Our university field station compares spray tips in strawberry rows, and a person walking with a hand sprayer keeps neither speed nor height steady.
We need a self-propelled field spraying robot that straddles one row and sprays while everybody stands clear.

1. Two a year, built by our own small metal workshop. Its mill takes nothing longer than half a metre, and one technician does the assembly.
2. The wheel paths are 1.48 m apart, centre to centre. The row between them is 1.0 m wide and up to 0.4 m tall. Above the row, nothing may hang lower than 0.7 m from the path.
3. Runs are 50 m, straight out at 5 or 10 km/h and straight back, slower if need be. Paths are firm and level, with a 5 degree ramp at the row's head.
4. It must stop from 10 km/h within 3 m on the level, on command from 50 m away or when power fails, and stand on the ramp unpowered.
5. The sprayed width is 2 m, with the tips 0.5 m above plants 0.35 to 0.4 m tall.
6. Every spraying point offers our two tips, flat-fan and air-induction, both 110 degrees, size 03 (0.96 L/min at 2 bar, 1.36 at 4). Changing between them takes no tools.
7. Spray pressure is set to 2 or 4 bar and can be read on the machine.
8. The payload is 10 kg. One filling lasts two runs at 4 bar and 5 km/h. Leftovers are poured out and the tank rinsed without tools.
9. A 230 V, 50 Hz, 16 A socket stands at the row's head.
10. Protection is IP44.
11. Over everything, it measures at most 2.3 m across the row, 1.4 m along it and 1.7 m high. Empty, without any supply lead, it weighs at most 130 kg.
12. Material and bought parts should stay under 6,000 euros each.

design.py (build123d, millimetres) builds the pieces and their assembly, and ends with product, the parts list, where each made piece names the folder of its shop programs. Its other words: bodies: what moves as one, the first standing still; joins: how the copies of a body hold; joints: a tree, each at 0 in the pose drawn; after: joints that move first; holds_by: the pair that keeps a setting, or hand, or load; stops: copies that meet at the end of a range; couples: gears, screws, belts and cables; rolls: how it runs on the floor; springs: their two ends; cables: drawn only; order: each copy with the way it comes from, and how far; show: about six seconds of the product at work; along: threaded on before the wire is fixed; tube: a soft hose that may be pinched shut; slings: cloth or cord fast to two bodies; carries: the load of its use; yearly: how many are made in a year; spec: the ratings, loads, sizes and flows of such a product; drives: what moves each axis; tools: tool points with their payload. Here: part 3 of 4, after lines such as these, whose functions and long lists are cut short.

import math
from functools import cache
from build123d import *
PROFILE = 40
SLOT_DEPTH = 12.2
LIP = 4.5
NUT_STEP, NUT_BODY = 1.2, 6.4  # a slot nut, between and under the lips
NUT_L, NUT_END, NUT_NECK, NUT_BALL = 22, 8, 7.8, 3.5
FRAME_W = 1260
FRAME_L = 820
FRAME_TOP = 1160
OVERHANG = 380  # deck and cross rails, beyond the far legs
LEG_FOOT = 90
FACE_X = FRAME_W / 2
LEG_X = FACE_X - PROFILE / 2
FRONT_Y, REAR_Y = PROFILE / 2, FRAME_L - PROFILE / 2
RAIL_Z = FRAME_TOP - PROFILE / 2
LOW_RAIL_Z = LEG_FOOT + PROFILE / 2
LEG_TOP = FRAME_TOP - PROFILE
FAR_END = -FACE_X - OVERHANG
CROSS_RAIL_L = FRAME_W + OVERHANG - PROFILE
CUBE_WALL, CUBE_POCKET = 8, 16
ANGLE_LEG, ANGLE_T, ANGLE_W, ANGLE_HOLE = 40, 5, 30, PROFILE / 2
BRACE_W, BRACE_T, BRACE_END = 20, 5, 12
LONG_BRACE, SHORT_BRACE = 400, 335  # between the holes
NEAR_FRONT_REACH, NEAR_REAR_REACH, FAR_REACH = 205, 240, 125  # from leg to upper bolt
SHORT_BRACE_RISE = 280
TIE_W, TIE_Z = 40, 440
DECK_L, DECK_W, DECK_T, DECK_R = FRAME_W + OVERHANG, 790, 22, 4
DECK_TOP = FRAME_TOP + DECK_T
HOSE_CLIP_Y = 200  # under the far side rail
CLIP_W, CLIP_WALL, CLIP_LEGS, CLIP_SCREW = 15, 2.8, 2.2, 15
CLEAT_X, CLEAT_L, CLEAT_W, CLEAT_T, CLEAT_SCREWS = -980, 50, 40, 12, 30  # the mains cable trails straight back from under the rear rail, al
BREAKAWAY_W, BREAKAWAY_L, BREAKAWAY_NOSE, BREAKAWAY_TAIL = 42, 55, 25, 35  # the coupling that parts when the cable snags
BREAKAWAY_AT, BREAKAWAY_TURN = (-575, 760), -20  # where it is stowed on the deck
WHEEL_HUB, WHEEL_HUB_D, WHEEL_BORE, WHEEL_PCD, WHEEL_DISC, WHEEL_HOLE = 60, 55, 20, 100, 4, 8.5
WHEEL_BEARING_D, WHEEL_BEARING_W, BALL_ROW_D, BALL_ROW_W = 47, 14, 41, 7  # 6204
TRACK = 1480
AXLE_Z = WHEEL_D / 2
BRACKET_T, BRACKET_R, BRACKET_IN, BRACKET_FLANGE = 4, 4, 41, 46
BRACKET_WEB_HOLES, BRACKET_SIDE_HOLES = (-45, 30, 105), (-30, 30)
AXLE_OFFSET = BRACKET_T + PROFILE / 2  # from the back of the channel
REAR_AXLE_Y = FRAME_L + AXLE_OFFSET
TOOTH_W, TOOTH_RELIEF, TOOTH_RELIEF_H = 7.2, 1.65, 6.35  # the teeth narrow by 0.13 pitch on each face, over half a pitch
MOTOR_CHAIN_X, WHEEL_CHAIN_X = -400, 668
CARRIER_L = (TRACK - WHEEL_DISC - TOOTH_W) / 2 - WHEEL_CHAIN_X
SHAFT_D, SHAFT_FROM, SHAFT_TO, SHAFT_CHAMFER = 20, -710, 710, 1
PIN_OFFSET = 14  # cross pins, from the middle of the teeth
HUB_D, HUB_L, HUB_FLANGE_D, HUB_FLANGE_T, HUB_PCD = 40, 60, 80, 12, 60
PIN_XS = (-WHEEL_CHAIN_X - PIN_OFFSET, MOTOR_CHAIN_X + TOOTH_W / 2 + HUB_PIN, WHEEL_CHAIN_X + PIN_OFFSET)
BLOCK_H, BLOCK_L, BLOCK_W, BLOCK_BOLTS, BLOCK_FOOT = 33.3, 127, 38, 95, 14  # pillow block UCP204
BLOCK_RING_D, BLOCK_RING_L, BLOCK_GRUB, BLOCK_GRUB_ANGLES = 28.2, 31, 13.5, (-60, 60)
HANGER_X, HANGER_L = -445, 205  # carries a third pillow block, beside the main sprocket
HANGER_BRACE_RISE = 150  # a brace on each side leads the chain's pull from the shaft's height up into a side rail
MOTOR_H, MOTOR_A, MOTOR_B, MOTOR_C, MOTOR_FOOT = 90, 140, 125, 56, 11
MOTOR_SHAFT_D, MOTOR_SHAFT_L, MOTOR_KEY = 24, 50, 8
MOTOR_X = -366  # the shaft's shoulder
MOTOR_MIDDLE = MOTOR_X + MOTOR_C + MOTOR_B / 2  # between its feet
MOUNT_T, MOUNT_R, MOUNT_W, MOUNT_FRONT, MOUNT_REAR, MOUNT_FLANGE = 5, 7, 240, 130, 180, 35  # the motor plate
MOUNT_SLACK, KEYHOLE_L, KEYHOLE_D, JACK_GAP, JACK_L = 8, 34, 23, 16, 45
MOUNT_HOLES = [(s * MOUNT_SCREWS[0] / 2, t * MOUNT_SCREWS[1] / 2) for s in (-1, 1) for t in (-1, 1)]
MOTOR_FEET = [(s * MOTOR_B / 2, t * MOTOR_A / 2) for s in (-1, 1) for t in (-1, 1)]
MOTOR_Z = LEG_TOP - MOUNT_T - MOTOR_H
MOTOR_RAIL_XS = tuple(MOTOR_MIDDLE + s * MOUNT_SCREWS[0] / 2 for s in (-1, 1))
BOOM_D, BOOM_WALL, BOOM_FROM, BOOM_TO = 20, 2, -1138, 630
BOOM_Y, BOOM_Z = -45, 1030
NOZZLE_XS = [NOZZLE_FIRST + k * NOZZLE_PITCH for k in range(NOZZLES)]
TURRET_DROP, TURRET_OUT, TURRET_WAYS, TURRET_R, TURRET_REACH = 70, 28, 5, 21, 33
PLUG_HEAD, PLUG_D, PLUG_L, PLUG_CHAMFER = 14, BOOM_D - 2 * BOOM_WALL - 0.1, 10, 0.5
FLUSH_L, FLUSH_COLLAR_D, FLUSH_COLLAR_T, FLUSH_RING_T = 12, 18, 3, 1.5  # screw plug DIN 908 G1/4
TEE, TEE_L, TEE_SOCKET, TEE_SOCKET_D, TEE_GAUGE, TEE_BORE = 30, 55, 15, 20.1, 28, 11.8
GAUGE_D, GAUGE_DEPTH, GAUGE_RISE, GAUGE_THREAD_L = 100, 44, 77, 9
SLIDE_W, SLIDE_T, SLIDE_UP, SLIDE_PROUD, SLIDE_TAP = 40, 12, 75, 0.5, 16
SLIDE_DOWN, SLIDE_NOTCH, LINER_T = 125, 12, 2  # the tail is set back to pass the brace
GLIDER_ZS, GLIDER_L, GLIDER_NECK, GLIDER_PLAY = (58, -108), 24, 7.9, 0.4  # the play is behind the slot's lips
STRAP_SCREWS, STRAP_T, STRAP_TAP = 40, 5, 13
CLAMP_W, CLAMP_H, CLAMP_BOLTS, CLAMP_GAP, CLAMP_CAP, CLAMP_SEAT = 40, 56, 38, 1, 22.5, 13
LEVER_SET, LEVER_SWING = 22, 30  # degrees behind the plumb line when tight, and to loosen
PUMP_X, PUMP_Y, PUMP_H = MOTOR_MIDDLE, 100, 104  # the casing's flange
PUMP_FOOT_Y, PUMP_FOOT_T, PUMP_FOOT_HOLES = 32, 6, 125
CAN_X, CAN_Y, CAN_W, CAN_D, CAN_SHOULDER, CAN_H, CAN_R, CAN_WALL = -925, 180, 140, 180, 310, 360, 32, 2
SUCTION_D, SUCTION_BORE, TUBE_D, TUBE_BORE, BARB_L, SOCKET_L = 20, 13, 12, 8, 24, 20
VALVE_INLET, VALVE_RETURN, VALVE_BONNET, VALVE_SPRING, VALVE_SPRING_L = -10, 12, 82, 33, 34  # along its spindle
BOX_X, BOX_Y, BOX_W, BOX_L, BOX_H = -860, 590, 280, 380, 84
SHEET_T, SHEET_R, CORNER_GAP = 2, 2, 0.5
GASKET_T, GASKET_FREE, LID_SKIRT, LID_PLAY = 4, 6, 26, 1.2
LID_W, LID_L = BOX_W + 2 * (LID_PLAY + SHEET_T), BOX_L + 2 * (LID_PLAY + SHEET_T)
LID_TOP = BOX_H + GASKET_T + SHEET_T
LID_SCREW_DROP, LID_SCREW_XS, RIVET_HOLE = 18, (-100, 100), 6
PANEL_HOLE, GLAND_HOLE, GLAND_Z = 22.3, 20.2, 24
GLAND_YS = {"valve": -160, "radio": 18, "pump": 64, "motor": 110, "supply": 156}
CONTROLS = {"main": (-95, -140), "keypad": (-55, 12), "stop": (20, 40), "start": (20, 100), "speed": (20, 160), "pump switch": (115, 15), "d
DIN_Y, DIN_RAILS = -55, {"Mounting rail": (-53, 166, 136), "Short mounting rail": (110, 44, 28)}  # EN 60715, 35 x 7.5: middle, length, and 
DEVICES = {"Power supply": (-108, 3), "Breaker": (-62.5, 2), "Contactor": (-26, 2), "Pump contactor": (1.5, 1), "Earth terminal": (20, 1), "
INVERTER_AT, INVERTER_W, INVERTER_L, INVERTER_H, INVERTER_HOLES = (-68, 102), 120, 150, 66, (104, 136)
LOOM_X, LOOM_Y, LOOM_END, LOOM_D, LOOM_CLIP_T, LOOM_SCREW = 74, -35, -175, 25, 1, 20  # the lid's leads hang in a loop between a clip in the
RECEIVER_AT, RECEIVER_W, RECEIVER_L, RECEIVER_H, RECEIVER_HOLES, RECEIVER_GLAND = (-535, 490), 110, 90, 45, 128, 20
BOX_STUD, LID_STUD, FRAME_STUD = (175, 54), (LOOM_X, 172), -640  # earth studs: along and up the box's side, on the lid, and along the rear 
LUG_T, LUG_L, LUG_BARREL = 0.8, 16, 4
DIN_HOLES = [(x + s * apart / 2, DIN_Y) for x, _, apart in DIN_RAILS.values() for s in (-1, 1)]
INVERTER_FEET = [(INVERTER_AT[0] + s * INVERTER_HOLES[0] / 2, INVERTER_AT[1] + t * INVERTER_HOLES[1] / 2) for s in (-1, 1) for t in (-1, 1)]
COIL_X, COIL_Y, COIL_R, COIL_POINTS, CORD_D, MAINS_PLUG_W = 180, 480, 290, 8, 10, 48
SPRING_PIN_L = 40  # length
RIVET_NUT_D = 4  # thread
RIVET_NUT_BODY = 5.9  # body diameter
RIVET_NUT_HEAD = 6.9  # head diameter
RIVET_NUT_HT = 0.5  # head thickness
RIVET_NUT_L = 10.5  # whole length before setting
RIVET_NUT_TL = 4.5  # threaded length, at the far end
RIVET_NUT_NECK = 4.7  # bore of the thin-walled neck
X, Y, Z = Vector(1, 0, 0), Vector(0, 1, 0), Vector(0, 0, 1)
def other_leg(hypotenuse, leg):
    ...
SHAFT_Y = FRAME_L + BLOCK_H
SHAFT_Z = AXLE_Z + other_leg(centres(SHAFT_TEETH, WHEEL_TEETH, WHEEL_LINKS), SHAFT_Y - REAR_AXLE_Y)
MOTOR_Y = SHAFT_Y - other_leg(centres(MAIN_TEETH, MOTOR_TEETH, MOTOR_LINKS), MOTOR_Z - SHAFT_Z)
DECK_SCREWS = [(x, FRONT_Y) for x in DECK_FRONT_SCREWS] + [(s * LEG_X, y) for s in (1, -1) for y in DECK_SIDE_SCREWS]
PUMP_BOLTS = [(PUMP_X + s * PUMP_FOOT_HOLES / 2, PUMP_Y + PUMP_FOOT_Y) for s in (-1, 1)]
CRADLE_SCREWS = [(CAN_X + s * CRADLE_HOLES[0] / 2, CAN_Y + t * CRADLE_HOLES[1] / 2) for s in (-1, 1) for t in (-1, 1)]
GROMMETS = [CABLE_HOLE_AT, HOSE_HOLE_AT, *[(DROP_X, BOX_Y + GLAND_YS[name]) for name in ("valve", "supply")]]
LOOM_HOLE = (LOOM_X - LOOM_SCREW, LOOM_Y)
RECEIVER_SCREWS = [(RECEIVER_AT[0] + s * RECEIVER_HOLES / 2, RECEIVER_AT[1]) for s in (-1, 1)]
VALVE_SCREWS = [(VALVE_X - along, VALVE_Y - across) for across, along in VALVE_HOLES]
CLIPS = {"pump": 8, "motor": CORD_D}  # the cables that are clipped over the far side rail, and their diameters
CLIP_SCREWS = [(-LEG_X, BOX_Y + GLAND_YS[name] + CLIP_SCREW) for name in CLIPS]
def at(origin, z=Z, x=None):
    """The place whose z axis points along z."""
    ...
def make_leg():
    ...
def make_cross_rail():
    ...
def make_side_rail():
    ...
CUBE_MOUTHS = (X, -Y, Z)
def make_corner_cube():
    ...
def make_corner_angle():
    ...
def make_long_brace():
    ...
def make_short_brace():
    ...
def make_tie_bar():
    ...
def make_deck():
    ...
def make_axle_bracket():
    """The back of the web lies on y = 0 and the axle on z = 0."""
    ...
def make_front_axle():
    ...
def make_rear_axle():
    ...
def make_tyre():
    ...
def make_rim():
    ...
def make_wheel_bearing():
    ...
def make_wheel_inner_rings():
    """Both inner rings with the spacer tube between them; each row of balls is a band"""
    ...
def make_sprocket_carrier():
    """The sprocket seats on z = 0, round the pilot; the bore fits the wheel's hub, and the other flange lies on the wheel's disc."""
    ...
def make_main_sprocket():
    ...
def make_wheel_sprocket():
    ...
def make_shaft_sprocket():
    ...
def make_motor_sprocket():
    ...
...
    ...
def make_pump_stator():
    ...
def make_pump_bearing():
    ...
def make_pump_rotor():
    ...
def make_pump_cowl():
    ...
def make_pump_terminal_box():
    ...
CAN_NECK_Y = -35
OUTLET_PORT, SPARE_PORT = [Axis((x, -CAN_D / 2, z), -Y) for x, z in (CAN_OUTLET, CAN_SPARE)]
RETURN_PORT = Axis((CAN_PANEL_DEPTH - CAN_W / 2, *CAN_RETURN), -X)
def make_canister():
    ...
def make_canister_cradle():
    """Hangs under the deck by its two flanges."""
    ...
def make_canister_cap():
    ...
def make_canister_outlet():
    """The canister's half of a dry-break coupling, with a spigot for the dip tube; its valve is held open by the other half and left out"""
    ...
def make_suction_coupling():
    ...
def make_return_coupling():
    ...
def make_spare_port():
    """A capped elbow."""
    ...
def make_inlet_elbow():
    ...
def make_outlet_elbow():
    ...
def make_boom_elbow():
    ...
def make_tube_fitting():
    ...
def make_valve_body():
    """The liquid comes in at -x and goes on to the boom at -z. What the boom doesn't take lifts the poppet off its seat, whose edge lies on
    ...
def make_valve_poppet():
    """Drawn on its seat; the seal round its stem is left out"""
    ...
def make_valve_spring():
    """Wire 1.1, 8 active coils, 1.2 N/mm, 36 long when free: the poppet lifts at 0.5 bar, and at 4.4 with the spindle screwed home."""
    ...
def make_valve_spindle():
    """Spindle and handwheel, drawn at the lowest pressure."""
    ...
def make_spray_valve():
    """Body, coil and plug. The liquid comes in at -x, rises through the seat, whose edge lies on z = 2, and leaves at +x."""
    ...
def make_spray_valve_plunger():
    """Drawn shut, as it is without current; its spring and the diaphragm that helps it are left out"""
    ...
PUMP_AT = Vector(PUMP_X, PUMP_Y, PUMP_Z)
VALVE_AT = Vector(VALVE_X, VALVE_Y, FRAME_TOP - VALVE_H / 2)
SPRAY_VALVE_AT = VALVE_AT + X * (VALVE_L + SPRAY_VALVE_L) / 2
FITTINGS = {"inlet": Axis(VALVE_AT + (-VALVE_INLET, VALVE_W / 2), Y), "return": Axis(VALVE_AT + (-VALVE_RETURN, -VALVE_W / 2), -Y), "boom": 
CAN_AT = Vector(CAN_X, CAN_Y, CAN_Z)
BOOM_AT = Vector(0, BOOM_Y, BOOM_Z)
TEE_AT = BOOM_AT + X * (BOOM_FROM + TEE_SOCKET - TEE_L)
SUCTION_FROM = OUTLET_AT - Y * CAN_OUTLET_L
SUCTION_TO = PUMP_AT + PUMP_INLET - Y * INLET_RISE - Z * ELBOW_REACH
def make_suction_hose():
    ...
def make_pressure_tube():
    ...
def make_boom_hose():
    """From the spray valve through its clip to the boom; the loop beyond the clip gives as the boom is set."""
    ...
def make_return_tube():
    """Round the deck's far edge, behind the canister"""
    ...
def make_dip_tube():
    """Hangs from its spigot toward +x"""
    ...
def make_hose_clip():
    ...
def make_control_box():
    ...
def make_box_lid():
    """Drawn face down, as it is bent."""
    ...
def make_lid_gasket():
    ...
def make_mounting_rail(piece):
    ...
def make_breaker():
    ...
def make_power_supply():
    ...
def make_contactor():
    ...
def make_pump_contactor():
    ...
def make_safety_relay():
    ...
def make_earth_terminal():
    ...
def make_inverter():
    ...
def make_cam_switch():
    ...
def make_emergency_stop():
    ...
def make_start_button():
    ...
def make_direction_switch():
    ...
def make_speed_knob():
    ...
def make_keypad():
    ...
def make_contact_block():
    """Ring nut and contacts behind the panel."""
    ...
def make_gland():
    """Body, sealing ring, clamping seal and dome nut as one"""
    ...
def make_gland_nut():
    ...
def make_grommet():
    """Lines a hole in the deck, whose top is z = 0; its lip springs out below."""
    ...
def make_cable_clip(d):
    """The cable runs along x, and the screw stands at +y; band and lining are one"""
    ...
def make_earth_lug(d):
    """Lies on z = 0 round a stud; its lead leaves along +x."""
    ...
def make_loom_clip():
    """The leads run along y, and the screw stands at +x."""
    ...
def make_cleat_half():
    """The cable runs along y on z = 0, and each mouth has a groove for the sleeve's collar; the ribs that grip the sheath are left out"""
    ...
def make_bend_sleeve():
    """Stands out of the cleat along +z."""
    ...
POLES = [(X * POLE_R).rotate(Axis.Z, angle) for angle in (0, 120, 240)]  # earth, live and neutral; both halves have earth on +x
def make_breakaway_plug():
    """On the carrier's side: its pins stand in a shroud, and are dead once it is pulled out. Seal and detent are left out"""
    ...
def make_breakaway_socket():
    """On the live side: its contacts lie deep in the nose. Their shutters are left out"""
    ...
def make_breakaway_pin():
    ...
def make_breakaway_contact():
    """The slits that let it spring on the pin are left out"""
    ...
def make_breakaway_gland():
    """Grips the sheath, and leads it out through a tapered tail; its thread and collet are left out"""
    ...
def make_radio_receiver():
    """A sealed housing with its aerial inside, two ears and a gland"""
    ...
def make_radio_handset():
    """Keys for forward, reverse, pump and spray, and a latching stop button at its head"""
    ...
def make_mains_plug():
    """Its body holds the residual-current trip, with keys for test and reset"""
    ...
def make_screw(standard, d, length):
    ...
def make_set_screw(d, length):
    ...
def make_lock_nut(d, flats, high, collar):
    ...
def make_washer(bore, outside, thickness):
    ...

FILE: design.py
def make_rivet_nut_nut():
    with BuildPart() as nut:
        Cylinder(RIVET_NUT_HEAD / 2, RIVET_NUT_HT, align=(Align.CENTER, Align.CENTER, Align.MIN))
        Cylinder(RIVET_NUT_BODY / 2, RIVET_NUT_L - RIVET_NUT_HT, align=(Align.CENTER, Align.CENTER, Align.MAX))
        chamfer(nut.faces().sort_by(Axis.Z)[0].edges() + nut.faces().sort_by(Axis.Z)[-1].edges(), 0.4)
        with Locations((0, 0, (RIVET_NUT_HT - RIVET_NUT_L) / 2 - 0.3)):
            with PolarLocations(RIVET_NUT_BODY / 2, 24):  # straight knurl
                Box(0.3, 0.06 * RIVET_NUT_BODY, RIVET_NUT_L - RIVET_NUT_HT - 0.6, mode=Mode.SUBTRACT)
        Cylinder(RIVET_NUT_D / 2, 3 * RIVET_NUT_L, mode=Mode.SUBTRACT)
        with Locations((0, 0, RIVET_NUT_HT - RIVET_NUT_L + RIVET_NUT_TL)):  # the neck that folds
            Cylinder(RIVET_NUT_NECK / 2, RIVET_NUT_L, align=(Align.CENTER, Align.CENTER, Align.MIN), mode=Mode.SUBTRACT)
    return nut.part


def tee_section(neck, step):
    """What fits a slot 8: shoulders on z = 0, and a neck between the lips."""
    with BuildSketch(Plane.YZ) as section:
        Polygon((0, -NUT_BODY), (4.35, -NUT_BODY), (6.75, -4), (6.75, 0), (neck / 2, 0), (neck / 2, step), (0, step), align=None)
        mirror(about=Plane.YZ)
    return section.sketch


@cache
def make_slot_nut(d):
    """Bears on the lips of a slot 8 with z = 0; the slot runs along x. Its sprung ball presses on the slot's floor, and keeps it where it is put."""
    with BuildPart() as nut:
        extrude(Pos(-NUT_END, 0) * tee_section(NUT_NECK, NUT_STEP), NUT_L, dir=X)
        with Locations((NUT_L - NUT_END - NUT_BALL, 0, LIP - SLOT_DEPTH + NUT_BALL / 2)):
            Sphere(NUT_BALL / 2)
        Hole(d / 2)
    return nut.part


# ---------------------------------------------------------------- where the copies stand, and how they go together

PLACES, BODIES, JOINS, NUTS, ORDER = {}, {"frame": []}, [], {}, []
WASHERS = {"Large washer M4": 1, "Washer M6": 1.6, "Contact washer M6": 1.2, "Heavy washer M8": 4, "Safety washer M8": 0.8}
# Ribbed safety washers or lock nuts lock the M8 bolts; core, set and M6 screws go in with thread locker, and pipe threads with PTFE tape


def copy(piece, place, body="frame"):
    PLACES.setdefault(piece, []).append(place)
    BODIES.setdefault(body, []).append(name := f"{piece}-{len(PLACES[piece])}")
    return name


def put(names, way=None, travel=60, **more):
    """A step of the assembly."""
    return {"put": [names] if isinstance(names, str) else list(names), **({"from": tuple(way), "travel": travel} if way else {}), **more}


def group(name, steps):
    ORDER.append({"group": name, "steps": steps})
    return "@" + name


def on_x(x, y, z, turn=0, way=1):
    """A place on an axis across the row, turned from +y toward +z."""
    return at((x, y, z), X * way, Y.rotate(Axis.X, turn))


def in_slot(piece, rail, point, out, depth=LIP, body="frame"):
    """A nut or glider in the slot under a point of a profile's face."""
    along = PLACES[rail.rpartition("-")[0]][int(rail.rpartition("-")[2]) - 1].z_axis.direction
    NUTS.setdefault(rail, []).append(name := copy(piece, at(Vector(point) - out * depth, out, along), body))
    return name


def slot_screws(fixings, out, screw, grip, *washers):
    """Screws through a piece of thickness grip into slot nuts, at (profile, point on its face); gives their steps."""
    steps, d = [], int(screw.split("M")[-1].split("x")[0])
    for rail, point in fixings:
        in_slot(f"Slot nut M{d}", rail, point, out)
    for piece in (*washers, *["Safety washer M8"] * (d == 8), screw):
        steps.append(put([copy(piece, at(Vector(point) + out * grip, out)) for _, point in fixings], out, 3 if piece in WASHERS else int(screw.split("x")[-1]) + 2))
        grip += WASHERS.get(piece, 0)
    return steps

def brace(piece, lower, upper, out, *onward):
    """Lays a bar from one slot to another; lower and upper are (profile, point), and onward leads on out of the frame."""
    bar = copy(piece, at(lower[1], out, (Vector(upper[1]) - Vector(lower[1])).normalized()))
    return [put(step["put"], path=[tuple(out * 30), *onward]) for step in (put(bar), *slot_screws([lower, upper], out, "Button screw M8x16", BRACE_T))]


SIDES = {"near": 1, "far": -1}
front_rail, rear_rail = [copy("Cross rail", at((FAR_END, y, RAIL_Z), X, Y)) for y in (FRONT_Y, REAR_Y)]
top_rails = {x: copy("Side rail", at((x, PROFILE, RAIL_Z), Y)) for x in (-LEG_X, HANGER_X, *MOTOR_RAIL_XS, LEG_X)}
low_rails = {s: copy("Side rail", at((s * LEG_X, PROFILE, LOW_RAIL_Z), Y)) for s in SIDES.values()}
legs = {(s, y): copy("Leg", Pos(s * LEG_X, y, LEG_FOOT)) for s in SIDES.values() for y in (FRONT_Y, REAR_Y)}
INNER_X, REAR_FACE = FACE_X - PROFILE, FRAME_L - PROFILE

# The near corners: a cube in front, three angles at the rear
CORNER = Vector(LEG_X, FRONT_Y, RAIL_Z)
cube = copy("Corner cube", Pos(CORNER))
cube_screws = [put(copy("Button screw M8x25", at(CORNER + way * (CUBE_WALL - PROFILE / 2), way)), way, 70) for way in CUBE_MOUTHS]
rail_angle = [put(copy("Corner angle", at((INNER_X, REAR_FACE, RAIL_Z), Z, -X)), -X - Y),
              *slot_screws([(rear_rail, (INNER_X - ANGLE_HOLE, REAR_FACE, RAIL_Z))], -Y, "Button screw M8x16", ANGLE_T),
              *slot_screws([(top_rails[LEG_X], (INNER_X, REAR_FACE - ANGLE_HOLE, RAIL_Z))], -X, "Button screw M8x16", ANGLE_T)]
rail_angle_nut = NUTS[rear_rail].pop()
leg_angle = [put(copy("Corner angle", at((INNER_X, REAR_Y, LEG_TOP), -Y, -X)), -Z),
             *slot_screws([(rear_rail, (INNER_X - ANGLE_HOLE, REAR_Y, LEG_TOP))], -Z, "Button screw M8x16", ANGLE_T),
             *slot_screws([(legs[1, REAR_Y], (INNER_X, REAR_Y, LEG_TOP - ANGLE_HOLE))], -X, "Button screw M8x16", ANGLE_T)]
leg_angle_nut = NUTS[rear_rail].pop()
# The third angle is screwed to the rail's end and lies on top of the leg, so that the leg bears the frame end-on.
seat_angle = [put(copy("Corner angle", at((INNER_X, REAR_Y, LEG_TOP), -Y, X)), Z)]
for point, way in ((Vector(INNER_X, REAR_Y, RAIL_Z), X), (Vector(LEG_X, REAR_Y, LEG_TOP), Z)):
    seat_angle += [put(copy(piece, at(point + way * (ANGLE_T + under), way)), way, 30) for piece, under in (("Safety washer M8", 0), ("Button screw M8x25", WASHERS["Safety washer M8"]))]

# Braces and the tie bar
bracing, rear_brace_nuts = [], {}
for s, y, rail, reach in ((1, FRONT_Y, front_rail, NEAR_FRONT_REACH), (-1, FRONT_Y, front_rail, FAR_REACH), (1, REAR_Y, rear_rail, NEAR_REAR_REACH), (-1, REAR_Y, rear_rail, FAR_REACH)):
    face = y - PROFILE / 2
    bracing += brace("Long brace", (legs[s, y], (s * LEG_X, face, RAIL_Z - other_leg(LONG_BRACE, reach))), (rail, (s * (LEG_X - reach), face, RAIL_Z)), -Y,
                     (0, 0, -80), (s * 400, 0, 0))
    if rail == rear_rail:
        rear_brace_nuts[s] = NUTS[rail].pop()
    foot = y + math.copysign(other_leg(SHORT_BRACE, SHORT_BRACE_RISE), FRAME_L / 2 - y)
    bracing += brace("Short brace", (low_rails[s], (s * INNER_X, foot, LOW_RAIL_Z)), (legs[s, y], (s * INNER_X, y, LOW_RAIL_Z + SHORT_BRACE_RISE)), X * -s)
bracing += brace("Tie bar", *[(legs[-1, y], (-INNER_X, y, TIE_Z)) for y in (FRONT_Y, REAR_Y)], X)

# Axles and wheels
AXLE_YS = {"front": FRONT_Y, "rear": REAR_AXLE_Y}
axle_steps, wheel_steps, tyres, wheel_sprockets = [], [], {}, {}
for side, s in SIDES.items():
    for end, y in AXLE_YS.items():
        wheel, leg, out = f"{side} {end} wheel", legs[s, FRONT_Y if end == "front" else REAR_Y], X * s
        middle = s * (FACE_X - BRACKET_IN / 2)
        bracket = copy("Axle bracket", Pos(middle, y - AXLE_OFFSET, AXLE_Z))
        axle = copy(f"{end.title()} axle", on_x(s * (FACE_X + BRACKET_T), y, AXLE_Z, way=s))
        JOINS.append([axle, bracket, "weld"])  # MAG fillet round the collar, and round the end of the rear spigot
        face, way = (0, -Y) if end == "front" else (FRAME_L, Y)
        axle_steps.append(put(group(f"{side} {end} axle", [put(bracket), put(axle, out, 70)]), way, 80))
        axle_steps += slot_screws([(leg, (s * LEG_X, face, AXLE_Z + z)) for z in BRACKET_WEB_HOLES], way, "Button screw M8x16", BRACKET_T)
        if end == "front":
            axle_steps += slot_screws([(leg, (s * FACE_X, y, AXLE_Z + z)) for z in BRACKET_SIDE_HOLES], out, "Button screw M8x16", BRACKET_T)
        hub = on_x(s * TRACK / 2, y, AXLE_Z, WHEEL_TURN, s)
        tyres[wheel] = copy("Tyre", hub, wheel)
        rings = [copy("Wheel bearing", hub * Pos(0, 0, z), wheel) for z in (1 - WHEEL_HUB / 2, WHEEL_HUB / 2 - 1 - WHEEL_BEARING_W)]
        rim = copy("Rim", hub, wheel)
        JOINS += [[bearing, rim, "press"] for bearing in rings]
        steps = [put([tyres[wheel], rim, *rings, copy("Wheel inner rings", hub)])]
        if end == "rear":
            # The carrier's bore centres it on the wheel's hub, and its pilot the sprocket, within 0.2 of run-out in all
            seat = -WHEEL_DISC / 2 - CARRIER_L
            wheel_sprockets[s] = copy("Wheel sprocket", hub * Pos(0, 0, seat - TOOTH_W / 2), wheel)
            steps += [put(copy("Sprocket carrier", hub * Pos(0, 0, seat), wheel), -out, 90), put(wheel_sprockets[s], -out)]
            for screw, z, way in (("Cap screw M8x16", WHEEL_DISC / 2, 1), ("Cap screw M8x20", seat - TOOTH_W, -1)):
                holes = [hub * Rot(0, 0, 90 * k) * at((WHEEL_PCD / 2, 0, z), Z * way) for k in range(4)]
                steps += [put([copy(piece, hole * Pos(0, 0, under), wheel) for hole in holes], out * way, 70) for piece, under in (("Safety washer M8", 0), (screw, WASHERS["Safety washer M8"]))]
        wheel_steps += [put(group(wheel, steps), out, 220), put(copy("Washer M16", hub * Pos(0, 0, WHEEL_HUB / 2)), out), put(copy("Lock nut M16", hub * Pos(0, 0, WHEEL_HUB / 2 + 3)), out)]

# Cross shaft. Its three pillow blocks slide 7 up or down their slots to tension the wheel chains, which is more than two pitches of chain; the wheels stay where they are.
shaft = copy("Cross shaft", Pos(0, SHAFT_Y, SHAFT_Z), "cross shaft")
pins = [copy("Cross pin", at((x, SHAFT_Y + SPRING_PIN_L / 2, SHAFT_Z), Y), "cross shaft") for x in PIN_XS]
hub_place = on_x(MOTOR_CHAIN_X + TOOTH_W / 2, SHAFT_Y, SHAFT_Z)
main_sprocket = copy("Main sprocket", hub_place * Pos(0, 0, -TOOTH_W / 2), "cross shaft")
hub_holes = [hub_place * Rot(0, 0, 45 + 90 * k) * at((HUB_PCD / 2, 0, -TOOTH_W), -Z) for k in range(4)]
main_hub = group("main sprocket", [
    put(copy("Sprocket hub", hub_place, "cross shaft")), put(main_sprocket, -X), put([copy("Safety washer M8", hole, "cross shaft") for hole in hub_holes], -X, 30),
    put([copy("Cap screw M8x16", hole * Pos(0, 0, WASHERS["Safety washer M8"]), "cross shaft") for hole in hub_holes], -X, 30)])
JOINS += [[pin, shaft, "press"] for pin in pins]
hanger, shaft_screws, shaft_sprockets = copy("Shaft hanger", Pos(HANGER_X, REAR_Y, LEG_TOP - HANGER_L)), [], {}
# At the motor's peak each of the hanger's braces takes 190 N, a sixth of what buckles it, and the hanger's core screw a straight pull of 170 N.
hanger_braces = [step for out in (X, -X) for x in [HANGER_X + out.X * PROFILE / 2] for step in brace(
    "Short brace", (hanger, (x, REAR_Y, RAIL_Z - HANGER_BRACE_RISE)), (top_rails[HANGER_X], (x, REAR_Y - other_leg(SHORT_BRACE, HANGER_BRACE_RISE), RAIL_Z)), out)]


def pillow_block(profile, x, s):
    """Threads a pillow block on from one end of the shaft; its foot is screwed to an upright profile later."""
    block = on_x(x, SHAFT_Y, SHAFT_Z, way=s)
    shaft_screws.extend(slot_screws([(profile, (x, FRAME_L, SHAFT_Z + t * BLOCK_BOLTS / 2)) for t in (1, -1)], Y, "Cap screw M8x30", BLOCK_FOOT, "Heavy washer M8"))
    return [put([copy("Pillow block", block), copy("Pillow block ring", block, "cross shaft")], X * s, 300),
            *[put(copy("Set screw M6x5", grub, "cross shaft"), grub.z_axis.direction, 6) for grub in (block * at(Z * BLOCK_GRUB + way * (SHAFT_D / 2 + 5), way, Z) for way in GRUB_WAYS)]]


shaft_steps = [put(shaft), put(main_hub, -X, 400), put(pins[1], Y, 150), *pillow_block(hanger, HANGER_X, -1)]
for s, pin in ((1, pins[2]), (-1, pins[0])):
    shaft_sprockets[s] = copy("Shaft sprocket", on_x(s * WHEEL_CHAIN_X, SHAFT_Y, SHAFT_Z, way=s), "cross shaft")
    shaft_steps += [*pillow_block(legs[s, REAR_Y], s * LEG_X, s), put(shaft_sprockets[s], X * s, 220), put(pin, Y, 150)]

# Motor: bolted to its plate on the bench, hung on four screws in the rails, and pushed forward by the jack screw to tension the chain
MOUNT_AT = Vector(MOTOR_MIDDLE, MOTOR_Y, LEG_TOP)
motor_place, pinion_place = on_x(MOTOR_X, MOTOR_Y, MOTOR_Z, way=-1), on_x(MOTOR_CHAIN_X, MOTOR_Y, MOTOR_Z, MOTOR_TURN)
brake_place = motor_place * at(Z * MOTOR_BACK, -Z)
motor_parts = [copy(piece, motor_place) for piece in ("Motor housing", "Motor stator", "Motor cowl")] + [copy("Motor bearing", motor_place * Pos(0, 0, z)) for z in MOTOR_BEARINGS]
motor_parts += [copy("Motor rotor", on_x(MOTOR_X, MOTOR_Y, MOTOR_Z, MOTOR_TURN, -1), "motor rotor"), copy("Motor brake", brake_place), copy("Motor brake lever", brake_place),
                copy("Motor brake disc", brake_place, "motor rotor")]
motor = group("motor", [
    put(motor_parts), put(copy("Motor sprocket", pinion_place, "motor rotor"), -X, 70),
    put(copy("Set screw M6x10", pinion_place * at((0, MOTOR_SHAFT_D / 2 + 10, PIN_OFFSET), Y), "motor rotor"), Z.rotate(Axis.X, MOTOR_TURN), 100),
    put(copy("Motor plate", at(MOUNT_AT, -Z, -X)), Z),
    *[put([copy(piece, Pos(MOUNT_AT + foot + Z * under)) for foot in MOTOR_FEET], Z) for piece, under in (("Heavy washer M8", 0), ("Cap screw M8x40", WASHERS["Heavy washer M8"]))],
    *[put(copy(piece, at(MOUNT_AT + (x, y, -MOUNT_T - MOTOR_FOOT - under), -Z)), path=[(0, 0, under - 22), (0, y / 2, 0), (0, 0, -250)])
      for piece, under in (("Heavy washer M8", 0), ("Lock nut M8", WASHERS["Heavy washer M8"])) for x, y in MOTOR_FEET]])  # the washers keep the aluminium under 50 MPa
motor_steps = []
for k, (x, y) in enumerate(MOUNT_HOLES, 1):
    *washers, screw = slot_screws([(top_rails[MOTOR_MIDDLE + x], MOUNT_AT + (x, y))], -Z, "Cap screw M8x20", MOUNT_T, "Heavy washer M8")
    motor_steps.append(put(group(f"motor screw {k}", [put(screw["put"]), *[put(step["put"], Z, 30) for step in washers[::-1]]]), -Z, 30))
JACK_AT = Vector(MOTOR_RAIL_XS[0], MOTOR_Y + MOUNT_REAR + JACK_GAP, LEG_TOP)
motor_steps += [put(motor, path=[(0, -KEYHOLE_L, 0), (0, 0, -200)]), put(copy("Corner angle", at(JACK_AT, -X, Y)), -Z),
                *slot_screws([(top_rails[JACK_AT.X], JACK_AT + Y * ANGLE_HOLE)], -Z, "Button screw M8x16", ANGLE_T),
                put([copy("Nut M8", at(JACK_AT + (0, y, -ANGLE_HOLE), way)) for y, way in ((0, -Y), (ANGLE_T, Y))], -Z),
                put(copy("Hex bolt M8x45", at(JACK_AT + (0, JACK_L - JACK_GAP, -ANGLE_HOLE), Y)), Y)]
motor_chain = copy("Motor chain", on_x(MOTOR_CHAIN_X, SHAFT_Y, SHAFT_Z, MOTOR_WAY))
wheel_chains = {s: copy("Wheel chain", on_x(s * WHEEL_CHAIN_X, SHAFT_Y, SHAFT_Z, WHEEL_WAY)) for s in SIDES.values()}

# Deck and pump
deck = copy("Deck", Pos(0, 0, FRAME_TOP))
deck_steps = [put(deck, Z), *slot_screws([(front_rail if y == FRONT_Y else top_rails[x], (x, y, FRAME_TOP)) for x, y in DECK_SCREWS], Z, "Button screw M6x35", DECK_T, "Washer M6")]
grommets = [copy("Grommet", Pos(x, y, DECK_TOP)) for x, y in GROMMETS]
JOINS += [[grommet, deck, "snap"] for grommet in grommets]
deck_steps += [put(grommets, Z, 30), put([copy(f"Cable clip {d}", Pos(-LEG_X, BOX_Y + GLAND_YS[name], DECK_TOP)) for name, d in CLIPS.items()], Z, 30),
               *slot_screws([(top_rails[x], (x, y, FRAME_TOP)) for x, y in CLIP_SCREWS], Z, "Button screw M6x35", DECK_T + CLIP_LEGS, "Washer M6")]
hose_clip = put(copy(f"Cable clip {TUBE_D}", at((-LEG_X - CLIP_SCREW, HOSE_CLIP_Y, LEG_TOP), -Z, Y)))
deck_steps += [put(step["put"], path=[(0, 0, -30), (-2 * OVERHANG, 0, 0)])
               for step in (hose_clip, *slot_screws([(top_rails[-LEG_X], (-LEG_X, HOSE_CLIP_Y, LEG_TOP))], -Z, "Button screw M6x12", CLIP_LEGS))]
CLEAT_AT = Vector(CLEAT_X, REAR_Y, LEG_TOP - CLEAT_T)
deck_steps += [put(copy("Cleat half", Pos(CLEAT_AT)), -Z), put(copy("Bend sleeve", at(CLEAT_AT + Y * CLEAT_W / 2, Y)), -Z), put(copy("Cleat half", at(CLEAT_AT, -Z)), -Z),
               *slot_screws([(rear_rail, (CLEAT_X + s * CLEAT_SCREWS / 2, REAR_Y, LEG_TOP)) for s in (-1, 1)], -Z, "Button screw M6x35", 2 * CLEAT_T, "Washer M6")]
cleat_nuts = [NUTS[rear_rail].pop() for _ in range(2)]
pump_parts = [copy(f"Pump {part}", Pos(PUMP_AT)) for part in ("casing", "ejector", "back plate", "seal", "motor", "stator", "cowl", "terminal box")]
pump_parts += [copy("Pump bearing", Pos(PUMP_AT + Y * y)) for y in (18, 188)]
pump_parts += [copy(f"Pump {part}", Pos(PUMP_AT), "pump rotor") for part in ("rotor", "impeller")]
inlet_elbow = copy("Inlet elbow", at(PUMP_AT + PUMP_INLET, -Y, -Z))
outlet_elbow = copy("Outlet elbow", at(PUMP_AT + PUMP_OUTLET, Z, -Y))
deck_steps.append(put(group("pump", [put(pump_parts), put(inlet_elbow, -Y), put(outlet_elbow, Z)]), Z, 200))


def from_below(places, washer, screw):
    """Screws that come up through the deck."""
    return [put([copy(piece, at((x, y, FRAME_TOP - under), -Z)) for x, y in places], -Z) for piece, under in ((washer, 0), (screw, WASHERS[washer]))]


deck_steps += [*[put(copy("Lock nut M8", Pos(x, y, DECK_TOP + PUMP_FOOT_T)), X * math.copysign(1, x - PUMP_X), 80) for x, y in PUMP_BOLTS],
               *from_below(PUMP_BOLTS, "Heavy washer M8", "Hex bolt M8x45")]

# Valves, canister and hoses
deck_steps += [put(copy("Canister cradle", Pos(CAN_AT - Z * SHEET_T)), -Z), put([copy("Wood screw 4.2x19", at((x, y, FRAME_TOP - SHEET_T), -Z)) for x, y in CRADLE_SCREWS], -Z)]
regulator, solenoid = at(VALVE_AT, -X, -Y), at(SPRAY_VALVE_AT, Y, X)
fittings = {name: copy("Tube fitting", at(port.position, port.direction)) for name, port in FITTINGS.items()}
valve = group("valves", [
    put([copy("Valve body", regulator), copy("Valve poppet", regulator, "valve poppet"), copy("Valve spring", regulator * Pos(0, 0, VALVE_SPRING)), copy("Valve spindle", regulator, "valve spindle")]),
    put([copy("Spray valve", solenoid), copy("Spray valve plunger", solenoid, "spray valve")], X), *[put(fittings[name], port.direction) for name, port in FITTINGS.items()]])
deck_steps += [put(valve, -Z, 100), *[put([copy(piece, Pos(x, y, DECK_TOP + z)) for x, y in VALVE_SCREWS], Z) for piece, z in (("Large washer M4", 0), ("Cap screw M4x30", WASHERS["Large washer M4"]))]]
# To be emptied and rinsed, the canister is unplugged at its two couplings, which shut both their halves, and lifted out.
canister, ports = copy("Canister", Pos(CAN_AT)), [at(CAN_AT + port.position, port.direction, -Z) for port in (OUTLET_PORT, RETURN_PORT)]
outlet, inlet = [copy(piece, ports[0]) for piece in ("Canister outlet", "Suction coupling")], [copy(piece, ports[1]) for piece in ("Canister inlet", "Return coupling")]
dip_tubes = [copy("Dip tube", port) for port in ports]
JOINS += [[canister, "Canister cradle-1", "rests"], [dip_tubes[0], outlet[0], "press"], [dip_tubes[1], inlet[0], "press"]]
deck_steps.append(put(group("canister", [
    put(canister), put(outlet, -Y), put(inlet, -X), put(dip_tubes, in_place="threaded"),  # each dip tube is pushed on its spigot and fed in through the port with it
    put(copy("Spare port", at(CAN_AT + SPARE_PORT.position, -Y, Z)), -Y), put(copy("Canister cap", Pos(CAN_AT + (0, CAN_NECK_Y, CAN_H + 20))), Z)]), Z, 150))
suction, pressure, boom_hose, return_tube = [copy(piece, Pos()) for piece in ("Suction hose", "Pressure tube", "Boom hose", "Return tube")]
clips = [copy("Hose clip", at(SUCTION_FROM - Y * BARB_L / 2, Y, Z)), copy("Hose clip", at(SUCTION_TO - Z * BARB_L / 2, Z, Y))]
JOINS += [[suction, outlet[1], "clamp"], [suction, inlet_elbow, "clamp"], *[[clip, suction, "clamp"] for clip in clips]]
JOINS += [[tube, socket, "press"] for tube, *sockets in ((pressure, outlet_elbow, fittings["inlet"]), (boom_hose, fittings["boom"], "Boom elbow-1"), (return_tube, fittings["return"], inlet[1]))
          for socket in sockets]  # each is pushed home through a collet and a seal that grip it all round; these are left out
hose_steps = [put(suction, in_place="threaded"), put(clips, along=suction), put([pressure, boom_hose, return_tube], in_place="threaded")]  # all are bent by hand and pushed home

# Boom
GAUGE_AT = TEE_AT + Vector(TEE_GAUGE, 0, TEE / 2)
tube, tee = copy("Boom tube", at(BOOM_AT, X, Y), "boom"), copy("Gauge tee", Pos(TEE_AT), "boom")
plug = copy("Boom plug", at(BOOM_AT + X * (BOOM_TO - PLUG_L), -X), "boom")
JOINS += [[plug, tube, "weld"], [tee, tube, "solder"]]  # TIG all round; silver braze
JOINS += [["Gauge dial-1", "Gauge-1", "press"], ["Gauge pointer-1", "Gauge dial-1", "press"]]  # the dial is screwed to the movement, which turns the pointer
dial = at(GAUGE_AT + Vector(17 - GAUGE_DEPTH, 0, GAUGE_RISE), -X, -Y)
flush = at(BOOM_AT + X * (BOOM_TO + PLUG_HEAD), X)
boom_steps = [put(tube), put(plug, X), put(tee, -X), put(copy("Flush ring", flush, "boom"), X), put(copy("Flush screw", flush * Pos(0, 0, FLUSH_RING_T), "boom"), X),
              put(copy("Boom elbow", at(TEE_AT, -X, -Z), "boom"), -X),
              put([copy("Gauge", Pos(GAUGE_AT), "boom"), copy("Gauge dial", dial, "boom"), copy("Gauge pointer", dial * Pos(0, 0, 2) * Rot(0, 0, 225), "boom")], Z)]
# Every turret has the flat-fan tip in its first place, and the air-induction tip in its second
PLAIN, COLOURED = ["Black", "Black air", "Spare", "Spare", "Spare"], ["Red", "Yellow", "Spare", "Yellow", "Spare"]
TURRET_CAPS = [PLAIN, COLOURED, COLOURED, PLAIN]
for k, x in enumerate(NOZZLE_XS):
    turret, saddle = f"turret {k + 1}", BOOM_AT + X * x
    axis = at(saddle + TURRET_AT, -Y, -Z)
    holder, strap = copy("Nozzle holder", Pos(saddle), "boom"), copy("Nozzle strap", Pos(saddle), "boom")
    outlets = [axis * at(way * TURRET_REACH, way, Z) for way in TURRET_OUTLETS]
    boom_steps += [put([holder, copy("Turret", axis, turret)], -Z), put(strap, Z), *[put(copy(f"{colour} cap", outlet, turret), outlet.z_axis.direction, 12) for outlet, colour in zip(outlets, TURRET_CAPS[k])],
                   put([copy("Cap screw M4x16", Pos(saddle + Vector(0, t * STRAP_SCREWS / 2, STRAP_T)), "boom") for t in (1, -1)], Z, 30)]
slide_steps, cap_steps, slides, liners, clamp_bases = [], [], {}, {}, {}
SLIDE_FACES, LEVERS = {1: INNER_X, -1: -FACE_X}, {s: f"{side} lever" for side, s in SIDES.items()}
for s, face in SLIDE_FACES.items():
    back, slide = face - LINER_T - SLIDE_T, Pos(face - LINER_T, -SLIDE_PROUD, BOOM_Z)
    middle, lever = BOOM_AT + X * (back + SLIDE_T / 2), at((back, FRONT_Y, BOOM_Z), -X, -Z.rotate(Axis.X, LEVER_SET))
    slides[s], liners[s] = copy("Boom slide", slide, "boom"), copy("Slide liner", slide, "boom")
    in_slot("Slot nut M8", legs[s, FRONT_Y], (face, FRONT_Y, BOOM_Z), -X, body="boom")
    for z in GLIDER_ZS:
        in_slot("Slot glider", legs[s, FRONT_Y], (face, FRONT_Y, BOOM_Z + z), -X, LIP + GLIDER_PLAY, "boom")
    clamp_bases[s], cap = copy("Clamp base", at(middle, Y, X), "boom"), copy("Clamp cap", at(middle, -Y, X), "boom")
    slide_steps += [*[put(piece, path=[(-30, 0, 0), (0, 100, 0), (s * 600, 0, 0)]) for piece in (liners[s], slides[s])],
                    put([copy("Cap screw M4x25", at((back, FRONT_Y, BOOM_Z + z), -X), "boom") for z in GLIDER_ZS], -X, 30),
                    put([copy(piece, lever, LEVERS[s]) for piece in ("Lever insert", "Clamping lever")], -X, 30), put(clamp_bases[s], -Y)]
    cap_steps += [put(cap, -Y), put([copy("Cap screw M6x70", at(middle + Vector(0, -CLAMP_SEAT, t * CLAMP_BOLTS / 2), -Y), "boom") for t in (1, -1)], -Y, 90)]
BOOM_RISE = LEG_TOP - BOOM_Z - SLIDE_UP
BRACE_RISE = other_leg(LONG_BRACE, NEAR_FRONT_REACH)
BOOM_FALL = BOOM_Z - CLAMP_H / 2 - RAIL_Z + BRACE_RISE - ((LEG_X - INNER_X + LINER_T + (SLIDE_T + CLAMP_W) / 2) * BRACE_RISE + BRACE_W / 2 * LONG_BRACE) / NEAR_FRONT_REACH

# Control box
BOX_AT = Vector(BOX_X, BOX_Y, DECK_TOP)
box_steps = [put(copy("Control box", Pos(BOX_AT)), Z, 100)]
for y in GLAND_YS.values():
    port = at(BOX_AT + Vector(BOX_W / 2, y, GLAND_Z), X)
    box_steps += [put(copy("Gland", port), X), put(copy("Gland nut", port), path=[(-12, 0, 0), (0, 0, 100)])]
lid_nuts = {t: [copy("Rivet nut", at(BOX_AT + Vector(x, t * BOX_L / 2, LID_TOP - LID_SCREW_DROP), Y * t)) for x in LID_SCREW_XS] for t in (1, -1)}
JOINS += [[nut, "Control box-1", "crimp"] for nuts in lid_nuts.values() for nut in nuts]  # drawn before their necks fold
box_steps += [put(nuts, Y * t, 20) for t, nuts in lid_nuts.items()]
BOX_EARTH, LID_EARTH = BOX_AT + Vector(BOX_W / 2, *BOX_STUD), BOX_AT + Vector(*LID_STUD, LID_TOP)
LUGS = {"box": at(BOX_EARTH - X * SHEET_T, -X, -Y), "outside": at(BOX_EARTH, X, Y), "lid": at(LID_EARTH - Z * SHEET_T, -Z, -Y),
        "frame": at((FRAME_STUD, REAR_Y, FRAME_TOP + WASHERS["Contact washer M6"]), Z, -X)}
box_steps += [put(copy("Earth lug M4", LUGS["outside"]), X), put(copy("Cap screw M4x12", LUGS["outside"] * Pos(0, 0, LUG_T)), X),
              *[put(copy(piece, LUGS["box"] * Pos(0, 0, z)), path=[(-12, 0, 0), (0, 0, 100)]) for piece, z in (("Earth lug M4", 0), ("Lock nut M4", LUG_T))],
              put(copy("Contact washer M6", Pos(FRAME_STUD, REAR_Y, FRAME_TOP)), Z), put(copy("Earth lug M6", LUGS["frame"]), Z),
              *slot_screws([(rear_rail, (FRAME_STUD, REAR_Y, FRAME_TOP))], Z, "Button screw M6x12", WASHERS["Contact washer M6"] + LUG_T)]
din_rails = {copy(piece, Pos(BOX_AT + (x, DIN_Y, SHEET_T))): x for piece, (x, _, _) in DIN_RAILS.items()}
box_steps += [put(din_rails, Z, 100), put([copy("Wood screw 4.2x16", Pos(BOX_AT + Vector(x, y, SHEET_T + 1))) for x, y in DIN_HOLES], Z, 100)]
for piece, (x, _) in DEVICES.items():
    JOINS.append([device := copy(piece, Pos(BOX_AT + (x, DIN_Y, SHEET_T))), min(din_rails, key=lambda rail: abs(din_rails[rail] - x)), "snap"])
    box_steps.append(put(device, Z, 100))
box_steps += [put(copy("Inverter", Pos(BOX_AT + Vector(*INVERTER_AT, SHEET_T))), Z, 160),
              put([copy("Wood screw 4.2x19", Pos(BOX_AT + Vector(x, y, SHEET_T + 4))) for x, y in INVERTER_FEET], Z, 100),
              put(copy("Loom clip", at(BOX_AT + (LOOM_X, LOOM_Y, SHEET_T), Z, -X)), Z, 100), put(copy("Wood screw 4.2x19", Pos(BOX_AT + (*LOOM_HOLE, SHEET_T + 2 * LOOM_CLIP_T))), Z, 100)]
lid, gasket = copy("Box lid", at(BOX_AT + Z * LID_TOP, -Z, -X)), copy("Lid gasket", Pos(BOX_AT + Z * (BOX_H + GASKET_T - GASKET_FREE)))
JOINS.append([gasket, lid, "glue"])
lid_steps = [put(lid), put(gasket, -Z), put(copy("Cap screw M4x12", Pos(LID_EARTH)), Z), put(copy("Earth lug M4", LUGS["lid"]), -Z), put(copy("Lock nut M4", LUGS["lid"] * Pos(0, 0, LUG_T)), -Z)]
lid_steps += [put(copy("Loom clip", at(BOX_AT + (LOOM_X, LOOM_Y, LID_TOP - SHEET_T), -Z, -X)), -Z), put(copy("Cap screw M4x12", Pos(BOX_AT + (*LOOM_HOLE, LID_TOP))), Z),
              put(copy("Lock nut M4", at(BOX_AT + (*LOOM_HOLE, LID_TOP - SHEET_T - 2 * LOOM_CLIP_T), -Z)), -Z)]
HEAD_PIECES = {"main": "Cam switch", "keypad": "Keypad", "stop": "Emergency stop", "start": "Start button", "speed": "Speed knob", "direction": "Direction switch", "spray": "Spray button",
               "pump switch": "Pump switch"}
for control, piece in HEAD_PIECES.items():
    hole = Pos(BOX_AT + Vector(*CONTROLS[control], LID_TOP))
    lid_steps += [put(copy(piece, hole), Z), put(copy(f"{piece} contacts", hole), -Z)]
box_steps.append(put(group("lid", lid_steps), Z, 100))
for t in (1, -1):
    box_steps.append(put([copy("Cap screw M4x16", at(BOX_AT + Vector(x, t * LID_L / 2, LID_TOP - LID_SCREW_DROP), Y * t)) for x in LID_SCREW_XS], Y * t, 20))
box_steps += [put(copy("Radio receiver", Pos(*RECEIVER_AT, DECK_TOP)), Z, 100), put([copy("Wood screw 4.2x19", Pos(x, y, DECK_TOP + 4)) for x, y in RECEIVER_SCREWS], Z, 100)]

# Plug and handset are stowed inside the coil, and the breakaway coupling behind the pump
PLUG_AT = Vector(COIL_X - 20, COIL_Y + 70, DECK_TOP + MAINS_PLUG_W / 2)
stowed = [copy("Mains plug", at(PLUG_AT, X)), copy("Radio handset", Pos(COIL_X, COIL_Y - 60, DECK_TOP))]
BREAKAWAY, TO_COIL = Vector(*BREAKAWAY_AT, DECK_TOP + BREAKAWAY_W / 2), X.rotate(Axis.Z, BREAKAWAY_TURN)
HALVES = at(BREAKAWAY, -TO_COIL, Z), at(BREAKAWAY, TO_COIL, Z)
breakaway = [copy("Breakaway plug", HALVES[0]), copy("Breakaway socket", HALVES[1])]
JOINS += [[thing, deck, "rests"] for thing in stowed + breakaway]
for half, contact in zip(HALVES, ("Breakaway pin", "Breakaway contact")):
    breakaway += [copy("Breakaway gland", half), *[copy(contact, half * Pos(pole)) for pole in POLES]]

def loaded(profile, *core_screws):
    """A profile with its slot nuts slid to their places and its core screws started; each screw is (point on its end, way out)."""
    along = PLACES[profile.rpartition("-")[0]][int(profile.rpartition("-")[2]) - 1].z_axis.direction
    steps = [put(profile), *([put(NUTS[profile], along, CROSS_RAIL_L)] if NUTS.get(profile) else [])]
    steps += [put(copy("Button screw M8x25", at(Vector(point) + way * LIP, way)), way, 30) for point, way in core_screws]
    return group(profile.lower().replace("-", " "), steps)


def both_ends(x, z):
    return ((x, PROFILE, z), -Y), ((x, REAR_FACE, z), Y)


frame_steps = [
    put(loaded(rear_rail)),
    put(loaded(top_rails[-LEG_X], *both_ends(-LEG_X, RAIL_Z)), X, FRAME_W), put(rear_brace_nuts[-1], X, FRAME_W),
    put(group("braced hanger", [put(loaded(top_rails[HANGER_X], *both_ends(HANGER_X, RAIL_Z))), put(loaded(hanger, ((HANGER_X, REAR_Y, LEG_TOP), Z)), -Z), *hanger_braces]), X, FRAME_W),
    *[put(loaded(top_rails[x], *both_ends(x, RAIL_Z)), X, FRAME_W) for x in MOTOR_RAIL_XS], put([rear_brace_nuts[1], rail_angle_nut, leg_angle_nut], X, FRAME_W),
    put(loaded(front_rail), X, FRAME_W), put(cube, X), cube_screws[0],
    put(loaded(top_rails[LEG_X]), X), cube_screws[1], *rail_angle,
    put(loaded(legs[1, FRONT_Y]), -Z), cube_screws[2], put(loaded(legs[1, REAR_Y]), -Z), *seat_angle, *leg_angle,
    *[put(loaded(legs[-1, y], ((-LEG_X, y, LEG_TOP), Z)), -X, OVERHANG + 60) for y in (FRONT_Y, REAR_Y)], put(cleat_nuts, -X, 80),
    *[put(loaded(rail, *both_ends(s * LEG_X, LOW_RAIL_Z)), -Z) for s, rail in low_rails.items()],
]
shaft_group, boom_group = group("cross shaft", shaft_steps), group("boom", boom_steps)
ORDER += [*frame_steps, *bracing, *axle_steps, *wheel_steps, put(shaft_group, Y, 200), *shaft_screws, *motor_steps,
          put([motor_chain, *wheel_chains.values()], in_place="wound"),  # each is laid on open and closed with a connecting link
          *deck_steps, *box_steps, *slide_steps, put(boom_group, -Y, 120), *cap_steps, *hose_steps, put(stowed, Z, 100), put(breakaway, Z, 100)]


def copies(piece, shape):
    return [place * shape for place in PLACES[piece]]


if __name__ == "__main__":
    assembly = Compound(children=[
        *copies("Leg", make_leg()),  # Leg
        *copies("Cross rail", make_cross_rail()),  # Cross rail
        *copies("Side rail", make_side_rail()),  # Side rail
        *copies("Corner cube", make_corner_cube()),  # Corner cube
        *copies("Corner angle", make_corner_angle()),  # Corner angle
        *copies("Long brace", make_long_brace()),  # Long brace
        *copies("Short brace", make_short_brace()),  # Short brace
        *copies("Tie bar", make_tie_bar()),  # Tie bar
        *copies("Deck", make_deck()),  # Deck
        *copies("Axle bracket", make_axle_bracket()),  # Axle bracket
        *copies("Front axle", make_front_axle()),  # Front axle
        *copies("Rear axle", make_rear_axle()),  # Rear axle
        *copies("Sprocket carrier", make_sprocket_carrier()),  # Sprocket carrier
        *copies("Main sprocket", make_main_sprocket()),  # Main sprocket
        *copies("Sprocket hub", make_sprocket_hub()),  # Sprocket hub
        *copies("Cross shaft", make_cross_shaft()),  # Cross shaft
        *copies("Shaft hanger", make_shaft_hanger()),  # Shaft hanger
        *copies("Motor plate", make_motor_plate()),  # Motor plate
        *copies("Canister cradle", make_canister_cradle()),  # Canister cradle
        *copies("Boom tube", make_boom_tube()),  # Boom tube
        *copies("Boom plug", make_boom_plug()),  # Boom plug
        *copies("Gauge tee", make_gauge_tee()),  # Gauge tee
        *copies("Boom slide", make_boom_slide()),  # Boom slide
        *copies("Slide liner", make_slide_liner()),  # Slide liner
        *copies("Clamp base", make_clamp_base()),  # Clamp base
        *copies("Clamp cap", make_clamp_cap()),  # Clamp cap
        *copies("Control box", make_control_box()),  # Control box
        *copies("Box lid", make_box_lid()),  # Box lid
        *copies("Tyre", make_tyre()),  # Tyre
        *copies("Rim", make_rim()),  # Rim
        *copies("Wheel bearing", make_wheel_bearing()),  # Wheel bearing
        *copies("Wheel inner rings", make_wheel_inner_rings()),  # Wheel inner rings
        *copies("Wheel sprocket", make_wheel_sprocket()),  # Wheel sprocket
        *copies("Shaft sprocket", make_shaft_sprocket()),  # Shaft sprocket
        *copies("Motor sprocket", make_motor_sprocket()),  # Motor sprocket
        *copies("Motor chain", make_motor_chain()),  # Motor chain
        *copies("Wheel chain", make_wheel_chain()),  # Wheel chain
        *copies("Cross pin", make_spring_pin_pin()),  # Cross pin
        *copies("Pillow block", make_pillow_block()),  # Pillow block
        *copies("Pillow block ring", make_pillow_block_ring()),  # Pillow block ring
        *copies("Motor housing", make_motor_housing()),  # Motor housing
        *copies("Motor stator", make_motor_stator()),  # Motor stator
        *copies("Motor cowl", make_motor_cowl()),  # Motor cowl
        *copies("Motor bearing", make_motor_bearing()),  # Motor bearing
        *copies("Motor rotor", make_motor_rotor()),  # Motor rotor
        *copies("Motor brake", make_motor_brake()),  # Motor brake
        *copies("Motor brake lever", make_motor_brake_lever()),  # Motor brake lever
        *copies("Motor brake disc", make_motor_brake_disc()),  # Motor brake disc
        *copies("Pump casing", make_pump_casing()),  # Pump casing
        *copies("Pump ejector", make_pump_ejector()),  # Pump ejector
        *copies("Pump impeller", make_pump_impeller()),  # Pump impeller
        *copies("Pump back plate", make_pump_back_plate()),  # Pump back plate
        *copies("Pump seal", make_pump_seal()),  # Pump seal
        *copies("Pump motor", make_pump_motor()),  # Pump motor
        *copies("Pump stator", make_pump_stator()),  # Pump stator
        *copies("Pump bearing", make_pump_bearing()),  # Pump bearing
        *copies("Pump rotor", make_pump_rotor()),  # Pump rotor
        *copies("Pump cowl", make_pump_cowl()),  # Pump cowl
        *copies("Pump terminal box", make_pump_terminal_box()),  # Pump terminal box
        *copies("Canister", make_canister()),  # Canister
        *copies("Canister cap", make_canister_cap()),  # Canister cap
        *copies("Canister outlet", make_canister_outlet()),  # Canister outlet
        *copies("Suction coupling", make_suction_coupling()),  # Suction coupling
        *copies("Canister inlet", make_canister_outlet()),  # Canister inlet
        *copies("Return coupling", make_return_coupling()),  # Return coupling
        *copies("Dip tube", make_dip_tube()),  # Dip tube
        *copies("Spare port", make_spare_port()),  # Spare port
        *copies("Inlet elbow", make_inlet_elbow()),  # Inlet elbow
        *copies("Outlet elbow", make_outlet_elbow()),  # Outlet elbow
        *copies("Boom elbow", make_boom_elbow()),  # Boom elbow
        *copies("Tube fitting", make_tube_fitting()),  # Tube fitting
        *copies("Valve body", make_valve_body()),  # Valve body
        *copies("Valve spindle", make_valve_spindle()),  # Valve spindle
        *copies("Valve poppet", make_valve_poppet()),  # Valve poppet
        *copies("Valve spring", make_valve_spring()),  # Valve spring
        *copies("Spray valve", make_spray_valve()),  # Spray valve
        *copies("Spray valve plunger", make_spray_valve_plunger()),  # Spray valve plunger
        *copies("Suction hose", make_suction_hose()),  # Suction hose
        *copies("Pressure tube", make_pressure_tube()),  # Pressure tube
        *copies("Boom hose", make_boom_hose()),  # Boom hose
        *copies("Return tube", make_return_tube()),  # Return tube
        *copies("Hose clip", make_hose_clip()),  # Hose clip
        *copies("Gauge", make_gauge()),  # Gauge
        *copies("Gauge dial", make_gauge_dial()),  # Gauge dial
        *copies("Gauge pointer", make_gauge_pointer()),  # Gauge pointer
        *copies("Nozzle holder", make_nozzle_holder()),  # Nozzle holder
        *copies("Nozzle strap", make_nozzle_strap()),  # Nozzle strap
        *copies("Turret", make_turret()),  # Turret
        *copies("Red cap", make_nozzle_cap()),  # Red cap
        *copies("Yellow cap", make_nozzle_cap()),  # Yellow cap
        *copies("Black cap", make_nozzle_cap()),  # Black cap
        *copies("Black air cap", make_nozzle_cap()),  # Black air cap
        *copies("Spare cap", make_spare_cap()),  # Spare cap
        *copies("Flush screw", make_flush_screw()),  # Flush screw
        *copies("Flush ring", make_washer(13.3, FLUSH_COLLAR_D, FLUSH_RING_T)),  # Flush ring
        *copies("Slot glider", make_slot_glider()),  # Slot glider
        *copies("Lever insert", make_clamping_lever_insert()),  # Lever insert
        *copies("Clamping lever", make_clamping_lever_lever()),  # Clamping lever
        *copies("Inverter", make_inverter()),  # Inverter
        *copies("Breaker", make_breaker()),  # Breaker
        *copies("Contactor", make_contactor()),  # Contactor
        *copies("Pump contactor", make_pump_contactor()),  # Pump contactor
        *copies("Safety relay", make_safety_relay()),  # Safety relay
        *copies("Power supply", make_power_supply()),  # Power supply
        *copies("Earth terminal", make_earth_terminal()),  # Earth terminal
        *copies("Mounting rail", make_mounting_rail("Mounting rail")),  # Mounting rail
        *copies("Short mounting rail", make_mounting_rail("Short mounting rail")),  # Short mounting rail
        *copies("Lid gasket", make_lid_gasket()),  # Lid gasket
        *copies("Gland", make_gland()),  # Gland
        *copies("Gland nut", make_gland_nut()),  # Gland nut
        *copies("Cam switch", make_cam_switch()),  # Cam switch
        *copies("Cam switch contacts", make_contact_block()),  # Cam switch contacts
        *copies("Emergency stop", make_emergency_stop()),  # Emergency stop
        *copies("Emergency stop contacts", make_contact_block()),  # Emergency stop contacts
        *copies("Start button", make_start_button()),  # Start button
        *copies("Start button contacts", make_contact_block()),  # Start button contacts
        *copies("Direction switch", make_direction_switch()),  # Direction switch
        *copies("Direction switch contacts", make_contact_block()),  # Direction switch contacts
        *copies("Speed knob", make_speed_knob()),  # Speed knob
        *copies("Speed knob contacts", make_contact_block()),  # Speed knob contacts
        *copies("Spray button", make_start_button()),  # Spray button
        *copies("Spray button contacts", make_contact_block()),  # Spray button contacts
        *copies("Pump switch", make_direction_switch()),  # Pump switch
        *copies("Pump switch contacts", make_contact_block()),  # Pump switch contacts
        *copies("Keypad", make_keypad()),  # Keypad
        *copies("Keypad contacts", make_contact_block()),  # Keypad contacts
        *copies("Radio receiver", make_radio_receiver()),  # Radio receiver
        *copies("Radio handset", make_radio_handset()),  # Radio handset
        *copies("Mains plug", make_mains_plug()),  # Mains plug
        *copies("Cleat half", make_cleat_half()),  # Cleat half
        *copies("Bend sleeve", make_bend_sleeve()),  # Bend sleeve
        *copies("Breakaway plug", make_breakaway_plug()),  # Breakaway plug
        *copies("Breakaway socket", make_breakaway_socket()),  # Breakaway socket
        *copies("Breakaway pin", make_breakaway_pin()),  # Breakaway pin
        *copies("Breakaway contact", make_breakaway_contact()),  # Breakaway contact
        *copies("Breakaway gland", make_breakaway_gland()),  # Breakaway gland
        *copies("Loom clip", make_loom_clip()),  # Loom clip
        *copies("Grommet", make_grommet()),  # Grommet
        *copies("Cable clip 8", make_cable_clip(8)),  # Cable clip 8
        *copies("Cable clip 10", make_cable_clip(CORD_D)),  # Cable clip 10
        *copies("Cable clip 12", make_cable_clip(TUBE_D)),  # Cable clip 12
        *copies("Earth lug M4", make_earth_lug(4)),  # Earth lug M4
        *copies("Earth lug M6", make_earth_lug(6)),  # Earth lug M6
        *copies("Rivet nut", make_rivet_nut_nut()),  # Rivet nut
        *copies("Slot nut M6", make_slot_nut(6)),  # Slot nut M6
        *copies("Slot nut M8", make_slot_nut(8)),  # Slot nut M8
        *copies("Heavy washer M8", make_washer(8.4, 21, WASHERS["Heavy washer M8"])),  # Heavy washer M8
        *copies("Safety washer M8", make_washer(8.4, 13, WASHERS["Safety washer M8"])),  # Safety washer M8
        *copies("Contact washer M6", make_washer(6.1, 14, WASHERS["Contact washer M6"])),  # Contact washer M6
        *copies("Button screw M6x12", make_screw("ISO7380", 6, 12)),  # Button screw M6x12
        *copies("Button screw M6x35", make_screw("ISO7380", 6, 35)),  # Button screw M6x35
        *copies("Button screw M8x16", make_screw("ISO7380", 8, 16)),  # Button screw M8x16
        *copies("Button screw M8x25", make_screw("ISO7380", 8, 25)),  # Button screw M8x25
        *copies("Cap screw M4x12", make_screw("ISO4762", 4, 12)),  # Cap screw M4x12
        *copies("Cap screw M4x16", make_screw("ISO4762", 4, 16)),  # Cap screw M4x16
        *copies("Cap screw M4x25", make_screw("ISO4762", 4, 25)),  # Cap screw M4x25
        *copies("Cap screw M4x30", make_screw("ISO4762", 4, 30)),  # Cap screw M4x30
        *copies("Cap screw M6x70", make_screw("ISO4762", 6, 70)),  # Cap screw M6x70
        *copies("Cap screw M8x16", make_screw("ISO4762", 8, 16)),  # Cap screw M8x16
        *copies("Cap screw M8x20", make_screw("ISO4762", 8, 20)),  # Cap screw M8x20
        *copies("Cap screw M8x30", make_screw("ISO4762", 8, 30)),  # Cap screw M8x30
        *copies("Cap screw M8x40", make_screw("ISO4762", 8, 40)),  # Cap screw M8x40
        *copies("Hex bolt M8x45", make_screw("ISO4017", 8, 45)),  # Hex bolt M8x45
        *copies("Set screw M6x5", make_set_screw(6, 5)),  # Set screw M6x5
        *copies("Set screw M6x10", make_set_screw(6, 10)),  # Set screw M6x10
        *copies("Wood screw 4.2x16", make_screw("TAPPING", 4.2, 16)),  # Wood screw 4.2x16
        *copies("Wood screw 4.2x19", make_screw("TAPPING", 4.2, 19)),  # Wood screw 4.2x19
        *copies("Lock nut M4", make_lock_nut(4, 7, 3.2, 5)),  # Lock nut M4
